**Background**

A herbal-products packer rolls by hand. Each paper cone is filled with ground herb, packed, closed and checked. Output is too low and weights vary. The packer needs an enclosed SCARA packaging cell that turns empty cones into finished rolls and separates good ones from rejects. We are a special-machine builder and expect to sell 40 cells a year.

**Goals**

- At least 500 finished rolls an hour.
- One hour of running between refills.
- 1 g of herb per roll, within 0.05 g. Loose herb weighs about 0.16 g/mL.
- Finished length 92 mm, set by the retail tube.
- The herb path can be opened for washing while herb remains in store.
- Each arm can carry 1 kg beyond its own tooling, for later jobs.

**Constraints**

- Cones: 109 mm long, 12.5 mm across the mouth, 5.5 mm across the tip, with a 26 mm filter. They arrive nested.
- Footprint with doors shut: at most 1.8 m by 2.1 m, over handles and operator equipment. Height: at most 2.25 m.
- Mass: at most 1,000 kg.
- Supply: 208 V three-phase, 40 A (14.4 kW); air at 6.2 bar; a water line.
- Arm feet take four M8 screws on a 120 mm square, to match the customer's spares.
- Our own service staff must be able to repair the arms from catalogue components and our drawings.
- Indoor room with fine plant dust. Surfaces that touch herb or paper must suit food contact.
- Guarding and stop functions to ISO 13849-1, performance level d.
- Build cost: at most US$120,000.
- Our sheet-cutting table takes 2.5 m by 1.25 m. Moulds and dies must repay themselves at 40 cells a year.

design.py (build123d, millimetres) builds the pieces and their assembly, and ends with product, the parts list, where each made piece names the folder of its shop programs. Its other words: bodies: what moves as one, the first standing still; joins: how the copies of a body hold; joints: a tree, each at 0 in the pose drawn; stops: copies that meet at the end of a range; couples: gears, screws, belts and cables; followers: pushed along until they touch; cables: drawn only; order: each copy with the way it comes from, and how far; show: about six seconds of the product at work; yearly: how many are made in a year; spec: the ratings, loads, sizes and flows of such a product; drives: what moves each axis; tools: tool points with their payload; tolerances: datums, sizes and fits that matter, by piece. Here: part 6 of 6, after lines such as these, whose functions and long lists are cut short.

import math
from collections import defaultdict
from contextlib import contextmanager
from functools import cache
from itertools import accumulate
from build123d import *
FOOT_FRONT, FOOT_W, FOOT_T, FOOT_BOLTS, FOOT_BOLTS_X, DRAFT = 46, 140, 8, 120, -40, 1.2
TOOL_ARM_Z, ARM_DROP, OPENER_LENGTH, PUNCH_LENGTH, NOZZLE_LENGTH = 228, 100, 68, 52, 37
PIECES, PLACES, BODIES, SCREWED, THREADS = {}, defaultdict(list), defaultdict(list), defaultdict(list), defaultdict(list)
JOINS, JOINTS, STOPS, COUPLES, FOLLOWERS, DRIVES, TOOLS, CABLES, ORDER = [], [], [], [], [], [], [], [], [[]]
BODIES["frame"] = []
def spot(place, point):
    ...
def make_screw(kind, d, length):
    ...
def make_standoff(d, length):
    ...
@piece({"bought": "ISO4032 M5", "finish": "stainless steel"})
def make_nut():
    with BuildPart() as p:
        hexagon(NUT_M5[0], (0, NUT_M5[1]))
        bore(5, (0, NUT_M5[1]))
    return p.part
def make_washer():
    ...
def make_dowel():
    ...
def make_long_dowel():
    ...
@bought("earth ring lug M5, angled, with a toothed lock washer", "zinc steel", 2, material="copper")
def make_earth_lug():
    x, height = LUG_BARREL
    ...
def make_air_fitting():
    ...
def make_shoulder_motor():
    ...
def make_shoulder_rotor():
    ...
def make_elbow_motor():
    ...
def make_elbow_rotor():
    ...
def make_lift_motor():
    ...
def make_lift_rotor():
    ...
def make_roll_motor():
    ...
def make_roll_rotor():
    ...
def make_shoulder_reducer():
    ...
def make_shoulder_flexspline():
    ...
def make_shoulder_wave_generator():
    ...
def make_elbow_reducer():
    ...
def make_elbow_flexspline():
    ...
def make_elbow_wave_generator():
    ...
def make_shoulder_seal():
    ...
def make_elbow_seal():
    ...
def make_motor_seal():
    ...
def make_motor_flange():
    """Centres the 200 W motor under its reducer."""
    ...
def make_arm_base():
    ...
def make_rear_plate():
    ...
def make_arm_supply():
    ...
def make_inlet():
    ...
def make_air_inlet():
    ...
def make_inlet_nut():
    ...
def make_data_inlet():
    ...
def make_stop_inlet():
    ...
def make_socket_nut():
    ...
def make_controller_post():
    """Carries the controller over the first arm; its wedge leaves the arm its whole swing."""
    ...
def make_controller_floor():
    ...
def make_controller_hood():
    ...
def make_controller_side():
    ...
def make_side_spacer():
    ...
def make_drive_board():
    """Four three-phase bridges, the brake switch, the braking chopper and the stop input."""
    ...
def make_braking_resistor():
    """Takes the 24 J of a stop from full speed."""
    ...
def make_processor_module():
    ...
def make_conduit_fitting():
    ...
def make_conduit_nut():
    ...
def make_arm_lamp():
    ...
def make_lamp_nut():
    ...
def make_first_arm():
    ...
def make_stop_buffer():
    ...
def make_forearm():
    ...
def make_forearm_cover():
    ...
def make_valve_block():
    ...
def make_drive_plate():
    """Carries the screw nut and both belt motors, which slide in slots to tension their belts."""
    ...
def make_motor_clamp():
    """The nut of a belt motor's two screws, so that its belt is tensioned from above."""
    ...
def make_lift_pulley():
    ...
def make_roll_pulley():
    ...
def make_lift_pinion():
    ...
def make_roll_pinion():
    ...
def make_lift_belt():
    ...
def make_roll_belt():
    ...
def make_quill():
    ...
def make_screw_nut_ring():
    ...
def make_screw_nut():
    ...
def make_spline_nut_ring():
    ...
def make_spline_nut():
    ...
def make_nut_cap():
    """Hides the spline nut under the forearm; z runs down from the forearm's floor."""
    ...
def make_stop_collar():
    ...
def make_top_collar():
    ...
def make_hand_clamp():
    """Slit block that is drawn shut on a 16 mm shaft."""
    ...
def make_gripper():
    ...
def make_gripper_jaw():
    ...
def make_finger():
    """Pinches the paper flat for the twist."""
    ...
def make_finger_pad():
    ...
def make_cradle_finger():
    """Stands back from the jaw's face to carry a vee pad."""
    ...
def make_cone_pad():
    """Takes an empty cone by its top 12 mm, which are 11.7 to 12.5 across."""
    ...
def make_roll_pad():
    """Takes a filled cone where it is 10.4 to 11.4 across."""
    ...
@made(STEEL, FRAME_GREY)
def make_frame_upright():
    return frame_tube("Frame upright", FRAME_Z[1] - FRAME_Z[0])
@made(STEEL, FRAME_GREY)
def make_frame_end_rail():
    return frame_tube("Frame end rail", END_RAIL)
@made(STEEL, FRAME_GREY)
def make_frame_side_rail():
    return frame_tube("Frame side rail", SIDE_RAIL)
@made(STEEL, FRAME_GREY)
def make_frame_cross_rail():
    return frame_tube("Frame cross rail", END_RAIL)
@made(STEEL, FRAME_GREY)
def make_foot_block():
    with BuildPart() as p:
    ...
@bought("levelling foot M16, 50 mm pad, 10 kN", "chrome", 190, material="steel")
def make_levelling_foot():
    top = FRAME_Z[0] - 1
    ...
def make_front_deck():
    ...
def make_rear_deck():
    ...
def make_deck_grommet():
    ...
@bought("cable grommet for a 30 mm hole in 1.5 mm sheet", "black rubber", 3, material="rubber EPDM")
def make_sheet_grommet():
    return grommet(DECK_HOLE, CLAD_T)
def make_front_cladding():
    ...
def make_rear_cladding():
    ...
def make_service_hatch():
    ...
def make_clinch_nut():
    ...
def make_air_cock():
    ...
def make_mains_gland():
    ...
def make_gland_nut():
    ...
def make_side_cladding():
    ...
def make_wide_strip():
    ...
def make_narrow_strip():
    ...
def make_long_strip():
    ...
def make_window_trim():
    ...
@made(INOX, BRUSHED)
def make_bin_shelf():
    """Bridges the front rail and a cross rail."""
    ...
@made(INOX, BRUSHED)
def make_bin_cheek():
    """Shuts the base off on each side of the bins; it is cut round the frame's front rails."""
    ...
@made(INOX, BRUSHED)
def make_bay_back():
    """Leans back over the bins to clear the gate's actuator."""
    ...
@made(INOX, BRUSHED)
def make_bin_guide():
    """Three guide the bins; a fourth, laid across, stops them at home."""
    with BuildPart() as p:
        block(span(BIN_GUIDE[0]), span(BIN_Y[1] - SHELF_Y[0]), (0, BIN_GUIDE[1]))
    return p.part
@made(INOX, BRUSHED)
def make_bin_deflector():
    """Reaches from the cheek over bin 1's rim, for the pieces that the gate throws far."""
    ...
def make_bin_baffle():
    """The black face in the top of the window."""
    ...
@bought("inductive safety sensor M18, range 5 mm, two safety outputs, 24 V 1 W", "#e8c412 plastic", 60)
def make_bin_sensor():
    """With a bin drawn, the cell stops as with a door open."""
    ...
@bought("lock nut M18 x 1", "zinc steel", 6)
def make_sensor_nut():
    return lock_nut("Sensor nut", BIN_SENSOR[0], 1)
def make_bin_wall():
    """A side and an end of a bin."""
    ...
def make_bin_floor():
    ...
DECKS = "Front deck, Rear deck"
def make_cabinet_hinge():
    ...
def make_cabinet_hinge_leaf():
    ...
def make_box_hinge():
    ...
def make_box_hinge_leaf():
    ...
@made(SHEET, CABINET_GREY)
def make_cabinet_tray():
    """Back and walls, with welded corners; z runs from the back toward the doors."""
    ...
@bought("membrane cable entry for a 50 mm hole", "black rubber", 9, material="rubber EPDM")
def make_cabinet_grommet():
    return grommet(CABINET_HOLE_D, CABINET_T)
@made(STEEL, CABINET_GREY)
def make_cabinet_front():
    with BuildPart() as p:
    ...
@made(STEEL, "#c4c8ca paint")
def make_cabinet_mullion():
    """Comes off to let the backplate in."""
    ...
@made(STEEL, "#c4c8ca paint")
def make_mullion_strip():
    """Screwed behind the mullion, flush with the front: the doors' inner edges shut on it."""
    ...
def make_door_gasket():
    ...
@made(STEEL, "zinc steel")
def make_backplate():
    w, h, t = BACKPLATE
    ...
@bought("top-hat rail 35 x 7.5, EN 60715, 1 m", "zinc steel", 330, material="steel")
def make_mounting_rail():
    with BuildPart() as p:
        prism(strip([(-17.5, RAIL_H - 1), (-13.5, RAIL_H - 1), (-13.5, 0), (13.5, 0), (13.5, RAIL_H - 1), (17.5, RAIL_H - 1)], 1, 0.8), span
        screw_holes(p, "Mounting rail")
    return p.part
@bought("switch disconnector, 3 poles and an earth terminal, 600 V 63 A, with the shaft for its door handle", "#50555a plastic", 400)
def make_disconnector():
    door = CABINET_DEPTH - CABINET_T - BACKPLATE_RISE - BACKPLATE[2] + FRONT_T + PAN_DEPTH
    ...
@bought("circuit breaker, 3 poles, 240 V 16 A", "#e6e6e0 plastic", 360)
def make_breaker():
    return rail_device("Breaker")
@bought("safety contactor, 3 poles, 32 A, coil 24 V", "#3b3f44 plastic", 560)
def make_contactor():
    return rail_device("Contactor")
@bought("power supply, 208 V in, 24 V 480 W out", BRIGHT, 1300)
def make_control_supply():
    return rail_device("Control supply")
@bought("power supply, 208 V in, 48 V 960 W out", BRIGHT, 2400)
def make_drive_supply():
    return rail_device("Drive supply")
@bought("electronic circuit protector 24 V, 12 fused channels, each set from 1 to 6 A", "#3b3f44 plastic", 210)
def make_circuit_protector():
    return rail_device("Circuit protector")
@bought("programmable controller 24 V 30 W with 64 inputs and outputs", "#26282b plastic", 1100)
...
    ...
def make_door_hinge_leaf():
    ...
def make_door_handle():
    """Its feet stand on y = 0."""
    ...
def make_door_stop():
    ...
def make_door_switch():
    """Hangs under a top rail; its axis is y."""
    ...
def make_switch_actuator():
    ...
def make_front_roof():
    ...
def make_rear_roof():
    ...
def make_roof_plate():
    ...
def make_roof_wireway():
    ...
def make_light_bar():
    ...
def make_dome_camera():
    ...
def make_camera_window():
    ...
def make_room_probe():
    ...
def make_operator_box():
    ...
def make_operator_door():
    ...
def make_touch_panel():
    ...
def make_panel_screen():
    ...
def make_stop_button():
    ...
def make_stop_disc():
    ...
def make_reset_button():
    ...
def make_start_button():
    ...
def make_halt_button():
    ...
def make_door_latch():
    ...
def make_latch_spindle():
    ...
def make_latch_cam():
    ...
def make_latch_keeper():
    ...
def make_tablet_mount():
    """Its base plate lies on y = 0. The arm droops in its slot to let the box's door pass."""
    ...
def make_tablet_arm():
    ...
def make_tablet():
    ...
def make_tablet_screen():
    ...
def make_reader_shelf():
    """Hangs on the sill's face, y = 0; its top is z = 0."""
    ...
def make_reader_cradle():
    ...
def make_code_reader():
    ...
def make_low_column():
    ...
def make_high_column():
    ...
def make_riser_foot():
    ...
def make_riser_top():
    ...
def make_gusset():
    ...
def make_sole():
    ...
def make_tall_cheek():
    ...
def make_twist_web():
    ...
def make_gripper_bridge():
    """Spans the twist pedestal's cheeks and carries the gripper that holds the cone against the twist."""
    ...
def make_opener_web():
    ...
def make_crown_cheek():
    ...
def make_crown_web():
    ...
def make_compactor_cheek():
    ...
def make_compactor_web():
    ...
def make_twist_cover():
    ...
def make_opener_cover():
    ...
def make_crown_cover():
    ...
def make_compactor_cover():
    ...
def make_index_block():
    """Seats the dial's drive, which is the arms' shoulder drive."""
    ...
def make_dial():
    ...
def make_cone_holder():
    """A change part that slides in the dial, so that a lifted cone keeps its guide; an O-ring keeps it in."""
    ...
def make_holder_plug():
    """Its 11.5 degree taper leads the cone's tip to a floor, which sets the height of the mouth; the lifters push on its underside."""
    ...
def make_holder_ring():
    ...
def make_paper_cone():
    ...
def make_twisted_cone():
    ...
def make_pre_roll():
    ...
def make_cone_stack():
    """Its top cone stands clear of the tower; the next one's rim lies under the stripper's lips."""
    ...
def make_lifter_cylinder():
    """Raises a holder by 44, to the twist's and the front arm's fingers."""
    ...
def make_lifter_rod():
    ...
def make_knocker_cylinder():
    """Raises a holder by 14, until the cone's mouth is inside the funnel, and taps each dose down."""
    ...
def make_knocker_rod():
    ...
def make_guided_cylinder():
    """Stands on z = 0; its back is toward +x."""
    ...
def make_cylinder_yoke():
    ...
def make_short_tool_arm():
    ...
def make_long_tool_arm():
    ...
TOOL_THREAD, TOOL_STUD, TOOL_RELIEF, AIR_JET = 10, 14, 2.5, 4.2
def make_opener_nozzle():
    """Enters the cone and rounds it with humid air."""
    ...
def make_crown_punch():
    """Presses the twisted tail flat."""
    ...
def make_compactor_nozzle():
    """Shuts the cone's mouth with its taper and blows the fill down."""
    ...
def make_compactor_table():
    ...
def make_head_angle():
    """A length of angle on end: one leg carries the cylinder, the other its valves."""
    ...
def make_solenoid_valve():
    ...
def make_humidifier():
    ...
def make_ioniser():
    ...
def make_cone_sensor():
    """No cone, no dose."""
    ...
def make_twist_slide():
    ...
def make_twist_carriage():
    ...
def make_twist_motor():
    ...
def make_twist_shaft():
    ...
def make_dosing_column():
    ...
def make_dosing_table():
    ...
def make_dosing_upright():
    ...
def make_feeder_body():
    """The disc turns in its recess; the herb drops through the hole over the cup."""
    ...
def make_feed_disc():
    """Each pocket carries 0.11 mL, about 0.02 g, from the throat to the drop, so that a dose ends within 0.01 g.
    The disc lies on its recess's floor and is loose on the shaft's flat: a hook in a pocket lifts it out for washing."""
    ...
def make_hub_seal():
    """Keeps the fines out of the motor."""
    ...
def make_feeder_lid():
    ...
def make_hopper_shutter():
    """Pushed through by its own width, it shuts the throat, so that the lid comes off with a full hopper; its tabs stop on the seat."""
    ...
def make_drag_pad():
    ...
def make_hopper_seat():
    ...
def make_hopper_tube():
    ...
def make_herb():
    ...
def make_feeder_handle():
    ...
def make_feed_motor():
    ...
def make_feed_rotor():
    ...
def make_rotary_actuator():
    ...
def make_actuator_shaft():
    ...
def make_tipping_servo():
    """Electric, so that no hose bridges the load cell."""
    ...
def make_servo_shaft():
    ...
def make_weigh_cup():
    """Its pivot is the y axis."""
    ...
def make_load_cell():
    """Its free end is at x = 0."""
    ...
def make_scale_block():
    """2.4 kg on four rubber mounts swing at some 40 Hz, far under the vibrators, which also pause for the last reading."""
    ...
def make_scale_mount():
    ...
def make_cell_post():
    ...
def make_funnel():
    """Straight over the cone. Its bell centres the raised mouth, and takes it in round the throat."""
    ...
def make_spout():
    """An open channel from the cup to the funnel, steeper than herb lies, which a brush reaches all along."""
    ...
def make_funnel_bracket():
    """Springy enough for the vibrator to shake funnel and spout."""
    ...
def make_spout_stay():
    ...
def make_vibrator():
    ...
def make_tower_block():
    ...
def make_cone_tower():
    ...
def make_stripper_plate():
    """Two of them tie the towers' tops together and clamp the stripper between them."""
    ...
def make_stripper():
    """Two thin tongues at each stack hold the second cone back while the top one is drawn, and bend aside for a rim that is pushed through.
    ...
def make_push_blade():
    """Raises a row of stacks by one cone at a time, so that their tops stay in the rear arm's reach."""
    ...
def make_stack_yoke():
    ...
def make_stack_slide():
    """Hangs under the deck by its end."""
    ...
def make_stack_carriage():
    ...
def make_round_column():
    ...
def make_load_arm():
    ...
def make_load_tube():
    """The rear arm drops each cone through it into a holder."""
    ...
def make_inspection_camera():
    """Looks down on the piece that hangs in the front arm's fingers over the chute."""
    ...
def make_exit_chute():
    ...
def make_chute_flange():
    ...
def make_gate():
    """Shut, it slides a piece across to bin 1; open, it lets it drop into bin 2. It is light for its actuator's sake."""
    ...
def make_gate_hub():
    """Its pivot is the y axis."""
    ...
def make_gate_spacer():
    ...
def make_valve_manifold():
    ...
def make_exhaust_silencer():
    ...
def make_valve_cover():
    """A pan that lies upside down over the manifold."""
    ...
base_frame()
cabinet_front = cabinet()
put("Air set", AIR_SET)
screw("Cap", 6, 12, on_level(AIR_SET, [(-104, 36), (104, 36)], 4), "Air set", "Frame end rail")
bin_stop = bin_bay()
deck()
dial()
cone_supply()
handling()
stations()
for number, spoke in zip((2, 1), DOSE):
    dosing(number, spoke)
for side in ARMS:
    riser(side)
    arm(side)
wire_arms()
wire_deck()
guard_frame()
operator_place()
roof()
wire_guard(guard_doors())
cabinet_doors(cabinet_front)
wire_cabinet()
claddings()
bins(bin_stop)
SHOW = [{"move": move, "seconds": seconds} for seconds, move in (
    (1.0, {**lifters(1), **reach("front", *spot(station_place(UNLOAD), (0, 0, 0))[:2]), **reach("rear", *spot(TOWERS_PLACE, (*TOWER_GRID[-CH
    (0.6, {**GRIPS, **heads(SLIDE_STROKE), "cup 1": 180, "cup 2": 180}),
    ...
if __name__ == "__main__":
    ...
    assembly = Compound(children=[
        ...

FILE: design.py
        PLACES["Bin baffle"][0] * make_bin_baffle(),  # Bin baffle-1
        PLACES["Front deck"][0] * make_front_deck(),  # Front deck-1
        PLACES["Rear deck"][0] * make_rear_deck(),  # Rear deck-1
        *[at * make_dowel() for at in PLACES["Dowel"]],  # Dowel
        *[at * make_lifter_cylinder() for at in PLACES["Lifter cylinder"]],  # Lifter cylinder
        *[at * make_lifter_rod() for at in PLACES["Lifter rod"]],  # Lifter rod
        *[at * make_knocker_cylinder() for at in PLACES["Knocker cylinder"]],  # Knocker cylinder
        *[at * make_knocker_rod() for at in PLACES["Knocker rod"]],  # Knocker rod
        PLACES["Index block"][0] * make_index_block(),  # Index block-1
        *[at * make_motor_flange() for at in PLACES["Motor flange"]],  # Motor flange
        *[at * make_motor_seal() for at in PLACES["Motor seal"]],  # Motor seal
        *[at * make_shoulder_motor() for at in PLACES["Shoulder motor"]],  # Shoulder motor
        *[at * make_shoulder_rotor() for at in PLACES["Shoulder rotor"]],  # Shoulder rotor
        *[at * make_shoulder_wave_generator() for at in PLACES["Shoulder wave generator"]],  # Shoulder wave generator
        *[at * make_shoulder_seal() for at in PLACES["Shoulder seal"]],  # Shoulder seal
        *[at * make_shoulder_reducer() for at in PLACES["Shoulder reducer"]],  # Shoulder reducer
        *[at * make_shoulder_flexspline() for at in PLACES["Shoulder flexspline"]],  # Shoulder flexspline
        PLACES["Dial"][0] * make_dial(),  # Dial-1
        *[at * make_cone_holder() for at in PLACES["Cone holder"]],  # Cone holder
        *[at * make_holder_plug() for at in PLACES["Holder plug"]],  # Holder plug
        *[at * make_holder_ring() for at in PLACES["Holder ring"]],  # Holder ring
        *[at * make_paper_cone() for at in PLACES["Paper cone"]],  # Paper cone
        PLACES["Twisted cone"][0] * make_twisted_cone(),  # Twisted cone-1
        PLACES["Pre roll"][0] * make_pre_roll(),  # Pre roll-1
        PLACES["Stack slide"][0] * make_stack_slide(),  # Stack slide-1
        PLACES["Stack carriage"][0] * make_stack_carriage(),  # Stack carriage-1
        PLACES["Stack yoke"][0] * make_stack_yoke(),  # Stack yoke-1
        *[at * make_push_blade() for at in PLACES["Push blade"]],  # Push blade
        PLACES["Tower block"][0] * make_tower_block(),  # Tower block-1
        *[at * make_cone_tower() for at in PLACES["Cone tower"]],  # Cone tower
        *[at * make_cone_stack() for at in PLACES["Cone stack"]],  # Cone stack
        *[at * make_stripper_plate() for at in PLACES["Stripper plate"]],  # Stripper plate
        PLACES["Stripper"][0] * make_stripper(),  # Stripper-1
        *[at * make_round_column() for at in PLACES["Round column"]],  # Round column
        PLACES["Inspection camera"][0] * make_inspection_camera(),  # Inspection camera-1
        PLACES["Load arm"][0] * make_load_arm(),  # Load arm-1
        PLACES["Load tube"][0] * make_load_tube(),  # Load tube-1
        PLACES["Chute flange"][0] * make_chute_flange(),  # Chute flange-1
        PLACES["Exit chute"][0] * make_exit_chute(),  # Exit chute-1
        PLACES["Gate spacer"][0] * make_gate_spacer(),  # Gate spacer-1
        PLACES["Rotary actuator"][0] * make_rotary_actuator(),  # Rotary actuator-1
        PLACES["Actuator shaft"][0] * make_actuator_shaft(),  # Actuator shaft-1
        PLACES["Gate hub"][0] * make_gate_hub(),  # Gate hub-1
        PLACES["Gate"][0] * make_gate(),  # Gate-1
        PLACES["Valve manifold"][0] * make_valve_manifold(),  # Valve manifold-1
        *[at * make_deck_grommet() for at in PLACES["Deck grommet"]],  # Deck grommet
        PLACES["Valve cover"][0] * make_valve_cover(),  # Valve cover-1
        PLACES["Exhaust silencer"][0] * make_exhaust_silencer(),  # Exhaust silencer-1
        *[at * make_panel_nut() for at in PLACES["Panel nut"]],  # Panel nut
        *[at * make_sole() for at in PLACES["Sole"]],  # Sole
        PLACES["Opener web"][0] * make_opener_web(),  # Opener web-1
        *[at * make_tall_cheek() for at in PLACES["Tall cheek"]],  # Tall cheek
        *[at * make_guided_cylinder() for at in PLACES["Guided cylinder"]],  # Guided cylinder
        *[at * make_cylinder_yoke() for at in PLACES["Cylinder yoke"]],  # Cylinder yoke
        *[at * make_short_tool_arm() for at in PLACES["Short tool arm"]],  # Short tool arm
        PLACES["Opener nozzle"][0] * make_opener_nozzle(),  # Opener nozzle-1
        *[at * make_air_fitting() for at in PLACES["Air fitting"]],  # Air fitting
        PLACES["Cone sensor"][0] * make_cone_sensor(),  # Cone sensor-1
        PLACES["Ioniser"][0] * make_ioniser(),  # Ioniser-1
        PLACES["Opener cover"][0] * make_opener_cover(),  # Opener cover-1
        PLACES["Humidifier"][0] * make_humidifier(),  # Humidifier-1
        *[at * make_washer() for at in PLACES["Washer"]],  # Washer
        PLACES["Compactor web"][0] * make_compactor_web(),  # Compactor web-1
        *[at * make_compactor_cheek() for at in PLACES["Compactor cheek"]],  # Compactor cheek
        PLACES["Compactor table"][0] * make_compactor_table(),  # Compactor table-1
        PLACES["Head angle"][0] * make_head_angle(),  # Head angle-1
        PLACES["Long tool arm"][0] * make_long_tool_arm(),  # Long tool arm-1
        PLACES["Compactor nozzle"][0] * make_compactor_nozzle(),  # Compactor nozzle-1
        *[at * make_solenoid_valve() for at in PLACES["Solenoid valve"]],  # Solenoid valve
        PLACES["Compactor cover"][0] * make_compactor_cover(),  # Compactor cover-1
        PLACES["Twist web"][0] * make_twist_web(),  # Twist web-1
        PLACES["Gripper bridge"][0] * make_gripper_bridge(),  # Gripper bridge-1
        PLACES["Twist slide"][0] * make_twist_slide(),  # Twist slide-1
        PLACES["Twist carriage"][0] * make_twist_carriage(),  # Twist carriage-1
        PLACES["Twist motor"][0] * make_twist_motor(),  # Twist motor-1
        PLACES["Twist shaft"][0] * make_twist_shaft(),  # Twist shaft-1
        *[at * make_hand_clamp() for at in PLACES["Hand clamp"]],  # Hand clamp
        *[at * make_gripper() for at in PLACES["Gripper"]],  # Gripper
        *[at * make_gripper_jaw() for at in PLACES["Gripper jaw"]],  # Gripper jaw
        *[at * make_finger() for at in PLACES["Finger"]],  # Finger
        *[at * make_finger_pad() for at in PLACES["Finger pad"]],  # Finger pad
        *[at * make_cradle_finger() for at in PLACES["Cradle finger"]],  # Cradle finger
        *[at * make_roll_pad() for at in PLACES["Roll pad"]],  # Roll pad
        PLACES["Twist cover"][0] * make_twist_cover(),  # Twist cover-1
        PLACES["Crown web"][0] * make_crown_web(),  # Crown web-1
        *[at * make_crown_cheek() for at in PLACES["Crown cheek"]],  # Crown cheek
        PLACES["Crown punch"][0] * make_crown_punch(),  # Crown punch-1
        PLACES["Crown cover"][0] * make_crown_cover(),  # Crown cover-1
        *[at * make_dosing_column() for at in PLACES["Dosing column"]],  # Dosing column
        *[at * make_dosing_table() for at in PLACES["Dosing table"]],  # Dosing table
        *[at * make_gusset() for at in PLACES["Gusset"]],  # Gusset
        *[at * make_funnel_bracket() for at in PLACES["Funnel bracket"]],  # Funnel bracket
        *[at * make_spout_stay() for at in PLACES["Spout stay"]],  # Spout stay
        *[at * make_funnel() for at in PLACES["Funnel"]],  # Funnel
        *[at * make_spout() for at in PLACES["Spout"]],  # Spout
        *[at * make_vibrator() for at in PLACES["Vibrator"]],  # Vibrator
        *[at * make_scale_mount() for at in PLACES["Scale mount"]],  # Scale mount
        *[at * make_scale_block() for at in PLACES["Scale block"]],  # Scale block
        *[at * make_cell_post() for at in PLACES["Cell post"]],  # Cell post
        *[at * make_load_cell() for at in PLACES["Load cell"]],  # Load cell
        *[at * make_tipping_servo() for at in PLACES["Tipping servo"]],  # Tipping servo
        *[at * make_servo_shaft() for at in PLACES["Servo shaft"]],  # Servo shaft
        *[at * make_weigh_cup() for at in PLACES["Weigh cup"]],  # Weigh cup
        *[at * make_dosing_upright() for at in PLACES["Dosing upright"]],  # Dosing upright
        *[at * make_feeder_body() for at in PLACES["Feeder body"]],  # Feeder body
        *[at * make_feed_motor() for at in PLACES["Feed motor"]],  # Feed motor
        *[at * make_feed_rotor() for at in PLACES["Feed rotor"]],  # Feed rotor
        *[at * make_hub_seal() for at in PLACES["Hub seal"]],  # Hub seal
        *[at * make_feed_disc() for at in PLACES["Feed disc"]],  # Feed disc
        *[at * make_feeder_lid() for at in PLACES["Feeder lid"]],  # Feeder lid
        *[at * make_drag_pad() for at in PLACES["Drag pad"]],  # Drag pad
        *[at * make_hopper_shutter() for at in PLACES["Hopper shutter"]],  # Hopper shutter
        *[at * make_hopper_seat() for at in PLACES["Hopper seat"]],  # Hopper seat
        *[at * make_feeder_handle() for at in PLACES["Feeder handle"]],  # Feeder handle
        *[at * make_hopper_tube() for at in PLACES["Hopper tube"]],  # Hopper tube
        *[at * make_herb() for at in PLACES["Herb"]],  # Herb
        *[at * make_riser_foot() for at in PLACES["Riser foot"]],  # Riser foot
        PLACES["Low column"][0] * make_low_column(),  # Low column-1
        *[at * make_riser_top() for at in PLACES["Riser top"]],  # Riser top
        *[at * make_arm_base() for at in PLACES["Arm base"]],  # Arm base
        *[at * make_rear_plate() for at in PLACES["Rear plate"]],  # Rear plate
        *[at * make_inlet() for at in PLACES["Inlet"]],  # Inlet
        *[at * make_inlet_nut() for at in PLACES["Inlet nut"]],  # Inlet nut
        *[at * make_air_inlet() for at in PLACES["Air inlet"]],  # Air inlet
        *[at * make_data_inlet() for at in PLACES["Data inlet"]],  # Data inlet
        *[at * make_socket_nut() for at in PLACES["Socket nut"]],  # Socket nut
        *[at * make_stop_inlet() for at in PLACES["Stop inlet"]],  # Stop inlet
        *[at * make_arm_supply() for at in PLACES["Arm supply"]],  # Arm supply
        *[at * make_forearm() for at in PLACES["Forearm"]],  # Forearm
        *[at * make_elbow_motor() for at in PLACES["Elbow motor"]],  # Elbow motor
        *[at * make_elbow_rotor() for at in PLACES["Elbow rotor"]],  # Elbow rotor
        *[at * make_elbow_wave_generator() for at in PLACES["Elbow wave generator"]],  # Elbow wave generator
        *[at * make_elbow_seal() for at in PLACES["Elbow seal"]],  # Elbow seal
        *[at * make_elbow_reducer() for at in PLACES["Elbow reducer"]],  # Elbow reducer
        *[at * make_elbow_flexspline() for at in PLACES["Elbow flexspline"]],  # Elbow flexspline
        *[at * make_spline_nut_ring() for at in PLACES["Spline nut ring"]],  # Spline nut ring
        *[at * make_spline_nut() for at in PLACES["Spline nut"]],  # Spline nut
        *[at * make_nut_cap() for at in PLACES["Nut cap"]],  # Nut cap
        *[at * make_first_arm() for at in PLACES["First arm"]],  # First arm
        *[at * make_stop_buffer() for at in PLACES["Stop buffer"]],  # Stop buffer
        *[at * make_roll_pulley() for at in PLACES["Roll pulley"]],  # Roll pulley
        *[at * make_long_dowel() for at in PLACES["Long dowel"]],  # Long dowel
        *[at * make_drive_plate() for at in PLACES["Drive plate"]],  # Drive plate
        *[at * make_screw_nut_ring() for at in PLACES["Screw nut ring"]],  # Screw nut ring
        *[at * make_screw_nut() for at in PLACES["Screw nut"]],  # Screw nut
        *[at * make_quill() for at in PLACES["Quill"]],  # Quill
        *[at * make_lift_pulley() for at in PLACES["Lift pulley"]],  # Lift pulley
        *[at * make_lift_motor() for at in PLACES["Lift motor"]],  # Lift motor
        *[at * make_lift_rotor() for at in PLACES["Lift rotor"]],  # Lift rotor
        *[at * make_motor_clamp() for at in PLACES["Motor clamp"]],  # Motor clamp
        *[at * make_lift_pinion() for at in PLACES["Lift pinion"]],  # Lift pinion
        *[at * make_roll_motor() for at in PLACES["Roll motor"]],  # Roll motor
        *[at * make_roll_rotor() for at in PLACES["Roll rotor"]],  # Roll rotor
        *[at * make_roll_pinion() for at in PLACES["Roll pinion"]],  # Roll pinion
        *[at * make_lift_belt() for at in PLACES["Lift belt"]],  # Lift belt
        *[at * make_roll_belt() for at in PLACES["Roll belt"]],  # Roll belt
        *[at * make_stop_collar() for at in PLACES["Stop collar"]],  # Stop collar
        *[at * make_top_collar() for at in PLACES["Top collar"]],  # Top collar
        *[at * make_forearm_cover() for at in PLACES["Forearm cover"]],  # Forearm cover
        *[at * make_conduit_fitting() for at in PLACES["Conduit fitting"]],  # Conduit fitting
        *[at * make_conduit_nut() for at in PLACES["Conduit nut"]],  # Conduit nut
        *[at * make_valve_block() for at in PLACES["Valve block"]],  # Valve block
        *[at * make_controller_post() for at in PLACES["Controller post"]],  # Controller post
        *[at * make_controller_floor() for at in PLACES["Controller floor"]],  # Controller floor
        *[at * make_drive_board() for at in PLACES["Drive board"]],  # Drive board
        *[at * make_processor_module() for at in PLACES["Processor module"]],  # Processor module
        *[at * make_controller_hood() for at in PLACES["Controller hood"]],  # Controller hood
        *[at * make_braking_resistor() for at in PLACES["Braking resistor"]],  # Braking resistor
        *[at * make_arm_lamp() for at in PLACES["Arm lamp"]],  # Arm lamp
        *[at * make_lamp_nut() for at in PLACES["Lamp nut"]],  # Lamp nut
        *[at * make_controller_side() for at in PLACES["Controller side"]],  # Controller side
        *[at * make_side_spacer() for at in PLACES["Side spacer"]],  # Side spacer
        PLACES["High column"][0] * make_high_column(),  # High column-1
        *[at * make_cone_pad() for at in PLACES["Cone pad"]],  # Cone pad
        PLACES["Front sill"][0] * make_front_sill(),  # Front sill-1
        PLACES["Rear sill"][0] * make_rear_sill(),  # Rear sill-1
        *[at * make_side_sill() for at in PLACES["Side sill"]],  # Side sill
        PLACES["Door post"][0] * make_door_post(),  # Door post-1
        PLACES["Rear door post"][0] * make_rear_door_post(),  # Rear door post-1
        PLACES["Operator post"][0] * make_operator_post(),  # Operator post-1
        PLACES["Rear post"][0] * make_rear_post(),  # Rear post-1
        PLACES["Front mullion"][0] * make_front_mullion(),  # Front mullion-1
        PLACES["Rear mullion"][0] * make_rear_mullion(),  # Rear mullion-1
        *[at * make_crossbar() for at in PLACES["Crossbar"]],  # Crossbar
        PLACES["Front top rail"][0] * make_front_top_rail(),  # Front top rail-1
        PLACES["Rear top rail"][0] * make_rear_top_rail(),  # Rear top rail-1
        *[at * make_side_top_rail() for at in PLACES["Side top rail"]],  # Side top rail
        PLACES["Roof beam"][0] * make_roof_beam(),  # Roof beam-1
        *[at * make_light_bar() for at in PLACES["Light bar"]],  # Light bar
        *[at * make_corner_bracket() for at in PLACES["Corner bracket"]],  # Corner bracket
        PLACES["Lower pane"][0] * make_lower_pane(),  # Lower pane-1
        PLACES["Upper pane"][0] * make_upper_pane(),  # Upper pane-1
        PLACES["Rear pane"][0] * make_rear_pane(),  # Rear pane-1
        *[at * make_cable_duct() for at in PLACES["Cable duct"]],  # Cable duct
        PLACES["Operator box"][0] * make_operator_box(),  # Operator box-1
        *[at * make_latch_keeper() for at in PLACES["Latch keeper"]],  # Latch keeper
        PLACES["Operator door"][0] * make_operator_door(),  # Operator door-1
        *[at * make_box_hinge() for at in PLACES["Box hinge"]],  # Box hinge
        *[at * make_box_hinge_leaf() for at in PLACES["Box hinge leaf"]],  # Box hinge leaf
        PLACES["Touch panel"][0] * make_touch_panel(),  # Touch panel-1
        PLACES["Panel screen"][0] * make_panel_screen(),  # Panel screen-1
        PLACES["Stop disc"][0] * make_stop_disc(),  # Stop disc-1
        PLACES["Stop button"][0] * make_stop_button(),  # Stop button-1
        PLACES["Reset button"][0] * make_reset_button(),  # Reset button-1
        PLACES["Start button"][0] * make_start_button(),  # Start button-1
        PLACES["Halt button"][0] * make_halt_button(),  # Halt button-1
        *[at * make_door_latch() for at in PLACES["Door latch"]],  # Door latch
        *[at * make_latch_spindle() for at in PLACES["Latch spindle"]],  # Latch spindle

        *[at * make_latch_cam() for at in PLACES["Latch cam"]],  # Latch cam
        PLACES["Tablet mount"][0] * make_tablet_mount(),  # Tablet mount-1
        PLACES["Tablet arm"][0] * make_tablet_arm(),  # Tablet arm-1
        PLACES["Tablet"][0] * make_tablet(),  # Tablet-1
        PLACES["Tablet screen"][0] * make_tablet_screen(),  # Tablet screen-1
        PLACES["Reader shelf"][0] * make_reader_shelf(),  # Reader shelf-1
        PLACES["Reader cradle"][0] * make_reader_cradle(),  # Reader cradle-1
        PLACES["Code reader"][0] * make_code_reader(),  # Code reader-1
        PLACES["Front roof"][0] * make_front_roof(),  # Front roof-1
        *[at * make_dome_camera() for at in PLACES["Dome camera"]],  # Dome camera
        *[at * make_camera_window() for at in PLACES["Camera window"]],  # Camera window
        PLACES["Roof plate"][0] * make_roof_plate(),  # Roof plate-1
        PLACES["Roof wireway"][0] * make_roof_wireway(),  # Roof wireway-1
        PLACES["Rear roof"][0] * make_rear_roof(),  # Rear roof-1
        PLACES["Room probe"][0] * make_room_probe(),  # Room probe-1
        *[at * make_door_stop() for at in PLACES["Door stop"]],  # Door stop
        *[at * make_door_switch() for at in PLACES["Door switch"]],  # Door switch
        *[at * make_front_door() for at in PLACES["Front door"]],  # Front door
        *[at * make_door_hinge() for at in PLACES["Door hinge"]],  # Door hinge
        *[at * make_door_hinge_leaf() for at in PLACES["Door hinge leaf"]],  # Door hinge leaf
        *[at * make_door_handle() for at in PLACES["Door handle"]],  # Door handle
        *[at * make_switch_actuator() for at in PLACES["Switch actuator"]],  # Switch actuator
        *[at * make_side_door() for at in PLACES["Side door"]],  # Side door
        *[at * make_rear_door() for at in PLACES["Rear door"]],  # Rear door
        *[at * make_door_gasket() for at in PLACES["Door gasket"]],  # Door gasket
        PLACES["Left cabinet door"][0] * make_left_cabinet_door(),  # Left cabinet door-1
        *[at * make_cabinet_hinge() for at in PLACES["Cabinet hinge"]],  # Cabinet hinge
        *[at * make_cabinet_hinge_leaf() for at in PLACES["Cabinet hinge leaf"]],  # Cabinet hinge leaf
        PLACES["Filter fan"][0] * make_filter_fan(),  # Filter fan-1
        *[at * make_cabinet_handle() for at in PLACES["Cabinet handle"]],  # Cabinet handle
        *[at * make_handle_lever() for at in PLACES["Handle lever"]],  # Handle lever
        *[at * make_handle_cam() for at in PLACES["Handle cam"]],  # Handle cam
        PLACES["Disconnect collar"][0] * make_disconnect_collar(),  # Disconnect collar-1
        PLACES["Disconnect knob"][0] * make_disconnect_knob(),  # Disconnect knob-1
        PLACES["Right cabinet door"][0] * make_right_cabinet_door(),  # Right cabinet door-1
        PLACES["Outlet filter"][0] * make_outlet_filter(),  # Outlet filter-1
        PLACES["Front cladding"][0] * make_front_cladding(),  # Front cladding-1
        PLACES["Window trim"][0] * make_window_trim(),  # Window trim-1
        PLACES["Rear cladding"][0] * make_rear_cladding(),  # Rear cladding-1
        *[at * make_clinch_nut() for at in PLACES["Clinch nut"]],  # Clinch nut
        PLACES["Mains gland"][0] * make_mains_gland(),  # Mains gland-1
        *[at * make_gland_nut() for at in PLACES["Gland nut"]],  # Gland nut
        PLACES["Air cock"][0] * make_air_cock(),  # Air cock-1
        PLACES["Service hatch"][0] * make_service_hatch(),  # Service hatch-1
        PLACES["Side cladding"][0] * make_side_cladding(),  # Side cladding-1
        PLACES["Wide strip"][0] * make_wide_strip(),  # Wide strip-1
        PLACES["Narrow strip"][0] * make_narrow_strip(),  # Narrow strip-1
        *[at * make_long_strip() for at in PLACES["Long strip"]],  # Long strip
        *[at * make_bin_floor() for at in PLACES["Bin floor"]],  # Bin floor
        *[at * make_bin_wall() for at in PLACES["Bin wall"]],  # Bin wall
        *[at * make_screw("Button", 3, 8) for at in PLACES["Button screw M3x8"]],  # Button screw M3x8
        *[at * make_screw("Button", 4, 6) for at in PLACES["Button screw M4x6"]],  # Button screw M4x6
        *[at * make_screw("Button", 4, 8) for at in PLACES["Button screw M4x8"]],  # Button screw M4x8
        *[at * make_screw("Button", 4, 10) for at in PLACES["Button screw M4x10"]],  # Button screw M4x10
        *[at * make_screw("Button", 4, 12) for at in PLACES["Button screw M4x12"]],  # Button screw M4x12
        *[at * make_screw("Button", 4, 16) for at in PLACES["Button screw M4x16"]],  # Button screw M4x16
        *[at * make_screw("Button", 5, 8) for at in PLACES["Button screw M5x8"]],  # Button screw M5x8
        *[at * make_screw("Button", 5, 10) for at in PLACES["Button screw M5x10"]],  # Button screw M5x10
        *[at * make_screw("Button", 5, 12) for at in PLACES["Button screw M5x12"]],  # Button screw M5x12
        *[at * make_screw("Button", 5, 16) for at in PLACES["Button screw M5x16"]],  # Button screw M5x16
        *[at * make_screw("Button", 5, 20) for at in PLACES["Button screw M5x20"]],  # Button screw M5x20
        *[at * make_screw("Button", 6, 10) for at in PLACES["Button screw M6x10"]],  # Button screw M6x10
        *[at * make_screw("Button", 6, 16) for at in PLACES["Button screw M6x16"]],  # Button screw M6x16
        *[at * make_screw("Cap", 3, 10) for at in PLACES["Cap screw M3x10"]],  # Cap screw M3x10
        *[at * make_screw("Cap", 3, 12) for at in PLACES["Cap screw M3x12"]],  # Cap screw M3x12
        *[at * make_screw("Cap", 3, 16) for at in PLACES["Cap screw M3x16"]],  # Cap screw M3x16
        *[at * make_screw("Cap", 3, 20) for at in PLACES["Cap screw M3x20"]],  # Cap screw M3x20
        *[at * make_screw("Cap", 3, 25) for at in PLACES["Cap screw M3x25"]],  # Cap screw M3x25
        *[at * make_screw("Cap", 4, 12) for at in PLACES["Cap screw M4x12"]],  # Cap screw M4x12
        *[at * make_screw("Cap", 4, 14) for at in PLACES["Cap screw M4x14"]],  # Cap screw M4x14
        *[at * make_screw("Cap", 4, 16) for at in PLACES["Cap screw M4x16"]],  # Cap screw M4x16
        *[at * make_screw("Cap", 4, 20) for at in PLACES["Cap screw M4x20"]],  # Cap screw M4x20
        *[at * make_screw("Cap", 4, 25) for at in PLACES["Cap screw M4x25"]],  # Cap screw M4x25
        *[at * make_screw("Cap", 4, 45) for at in PLACES["Cap screw M4x45"]],  # Cap screw M4x45
        *[at * make_screw("Cap", 4, 50) for at in PLACES["Cap screw M4x50"]],  # Cap screw M4x50
        *[at * make_screw("Cap", 4, 60) for at in PLACES["Cap screw M4x60"]],  # Cap screw M4x60
        *[at * make_screw("Cap", 5, 10) for at in PLACES["Cap screw M5x10"]],  # Cap screw M5x10
        *[at * make_screw("Cap", 5, 12) for at in PLACES["Cap screw M5x12"]],  # Cap screw M5x12
        *[at * make_screw("Cap", 5, 14) for at in PLACES["Cap screw M5x14"]],  # Cap screw M5x14
        *[at * make_screw("Cap", 5, 16) for at in PLACES["Cap screw M5x16"]],  # Cap screw M5x16
        *[at * make_screw("Cap", 5, 20) for at in PLACES["Cap screw M5x20"]],  # Cap screw M5x20
        *[at * make_screw("Cap", 5, 25) for at in PLACES["Cap screw M5x25"]],  # Cap screw M5x25
        *[at * make_screw("Cap", 5, 30) for at in PLACES["Cap screw M5x30"]],  # Cap screw M5x30
        *[at * make_screw("Cap", 5, 35) for at in PLACES["Cap screw M5x35"]],  # Cap screw M5x35
        *[at * make_screw("Cap", 5, 40) for at in PLACES["Cap screw M5x40"]],  # Cap screw M5x40
        *[at * make_screw("Cap", 5, 50) for at in PLACES["Cap screw M5x50"]],  # Cap screw M5x50
        *[at * make_screw("Cap", 5, 70) for at in PLACES["Cap screw M5x70"]],  # Cap screw M5x70
        *[at * make_screw("Cap", 6, 10) for at in PLACES["Cap screw M6x10"]],  # Cap screw M6x10
        *[at * make_screw("Cap", 6, 12) for at in PLACES["Cap screw M6x12"]],  # Cap screw M6x12
        *[at * make_screw("Cap", 6, 16) for at in PLACES["Cap screw M6x16"]],  # Cap screw M6x16
        *[at * make_screw("Cap", 6, 20) for at in PLACES["Cap screw M6x20"]],  # Cap screw M6x20
        *[at * make_screw("Cap", 6, 22) for at in PLACES["Cap screw M6x22"]],  # Cap screw M6x22
        *[at * make_screw("Cap", 6, 25) for at in PLACES["Cap screw M6x25"]],  # Cap screw M6x25
        *[at * make_screw("Cap", 6, 35) for at in PLACES["Cap screw M6x35"]],  # Cap screw M6x35
        *[at * make_screw("Cap", 8, 20) for at in PLACES["Cap screw M8x20"]],  # Cap screw M8x20
        *[at * make_screw("Cap", 8, 22) for at in PLACES["Cap screw M8x22"]],  # Cap screw M8x22
        *[at * make_screw("Cap", 8, 25) for at in PLACES["Cap screw M8x25"]],  # Cap screw M8x25
        *[at * make_screw("Cap", 8, 30) for at in PLACES["Cap screw M8x30"]],  # Cap screw M8x30
        *[at * make_screw("Cap", 8, 35) for at in PLACES["Cap screw M8x35"]],  # Cap screw M8x35
        *[at * make_screw("Cap", 10, 30) for at in PLACES["Cap screw M10x30"]],  # Cap screw M10x30
        *[at * make_screw("Set", 4, 5) for at in PLACES["Set screw M4x5"]],  # Set screw M4x5
        PLACES["Set screw M4x6"][0] * make_screw("Set", 4, 6),  # Set screw M4x6-1
        *[at * make_screw("Set", 4, 8) for at in PLACES["Set screw M4x8"]],  # Set screw M4x8
        *[at * make_screw("Set", 4, 10) for at in PLACES["Set screw M4x10"]],  # Set screw M4x10
        *[at * make_standoff(3, 10) for at in PLACES["Standoff M3x10"]],  # Standoff M3x10
        *[at * make_standoff(3, 45) for at in PLACES["Standoff M3x45"]],  # Standoff M3x45
        *[at * make_standoff(4, 105) for at in PLACES["Standoff M4x105"]],  # Standoff M4x105
        *[at * make_standoff(5, 10) for at in PLACES["Standoff M5x10"]],  # Standoff M5x10
        *[at * make_standoff(5, 50) for at in PLACES["Standoff M5x50"]],  # Standoff M5x50
        *[at * make_standoff(5, 100) for at in PLACES["Standoff M5x100"]],  # Standoff M5x100
    ])

product = {
    "name": "Enclosed SCARA packaging cell",
    "yearly": 40,

    "pieces": {name: {**entry, **({"threads": THREADS[name]} if THREADS[name] and ("bought" in entry or any(t["male"] for t in THREADS[name])) else {})} for name, entry in PIECES.items() if PLACES[name]},
    "bodies": BODIES, "joins": JOINS, "joints": JOINTS, "stops": STOPS, "couples": COUPLES, "followers": FOLLOWERS, "drives": DRIVES, "tools": TOOLS,
    # These pairs are aligned and screwed down first; their dowel holes are then drilled and reamed through both pieces.
    "tolerances": {"together": [*[[deck, mate] for deck in DECKS.split(", ") for mate in ("Sole", "Frame side rail")], ["Front deck", "Index block"], ["Dosing table", "Funnel bracket"]]},
    # 208 V three-phase, 40 A: inlet, disconnector, three 16 A breakers.
    #   Breaker 1, through both safety contactors: the drive supply. Breaker 3: the control supply.
    #   Breaker 2, by the terminal strip: each arm's mains inlet (7 mm cable), which stays on while a door is open.
    #   Earth: from the inlet to the terminal strip, and on to studs of their own on the cabinet, its doors, the frame and each arm.
    # 48 V, 20 A, drive supply: five axis drives of 10 A, 20 A peak, for the dial motor (6 A, 12 A peak), the twist slide with
    #   its brake (3 A, 9 A peak), the stack lift with its home switch and two feed steppers (3 A); power and encoder share a 7 mm hybrid cable.
    # 24 V, 20 A, control supply, through the circuit protector's channels: cell controller (4 A: reed switches, cone sensor, valves, valve
    #   manifold, tipping servos, buttons, probe, weighing amplifiers with their load cells), safety controller (3 A), network switch
    #   (3 A: arms, touch panel, cameras), and by the terminal strip each light, the humidifier, the ioniser and the fan (2 A each).
    # 48 V, 10 A, 20 A peak, in each arm: the drive board's four bridges feed the shoulder motor (6 A, limited to 12 A) up the base, and
    #   the elbow, lift and roll motors (3 A, limited to 9 A) through the conduit, with their encoders and the lift's brake; the
    #   controller keeps their sum under 1000 W. From 55 V the board's chopper passes braking energy to the resistor (8 A).
    # 24 V, 2 A, in each arm, from the same supply: the processor module, which switches the lamp and the hand's valves (0.5 A in all).
    # The stop button, eight door switches and two bin sensors go to the safety controller. By each arm's stop inlet (5 mm cable) it
    #   orders a braked halt at once; 0.5 s later its two channels take the gate drivers' supply away, open both contactors
    #   and the air set's dump valve. Only 10 s after that does it power the release of the door locks.
    # Air, 6.2 bar: lockable cock, air set, valve manifold and a bundle of hoses to each station; one hose to each arm's valve block and
    #   on through the quill to its gripper. The manifold's regulators give the two nozzles 1 bar.
    "cables": CABLES,
    "order": ORDER[0], "show": SHOW,
    "spec": {"grams": 907000, "volts": 208, "watts": 14400, "mates": [["Arm base-1", f"holes {FOOT_BOLTS}"]],
             "flows": [{"of": "air", "bar": 1, "in": spot(PLACES[name][0], (0, 0, TOOL_STUD - 1)), "out": spot(PLACES[name][0], (0, 0, 1 - length)), "bore": 3}
                       for name, length in (("Opener nozzle", OPENER_LENGTH), ("Compactor nozzle", NOZZLE_LENGTH))]}}
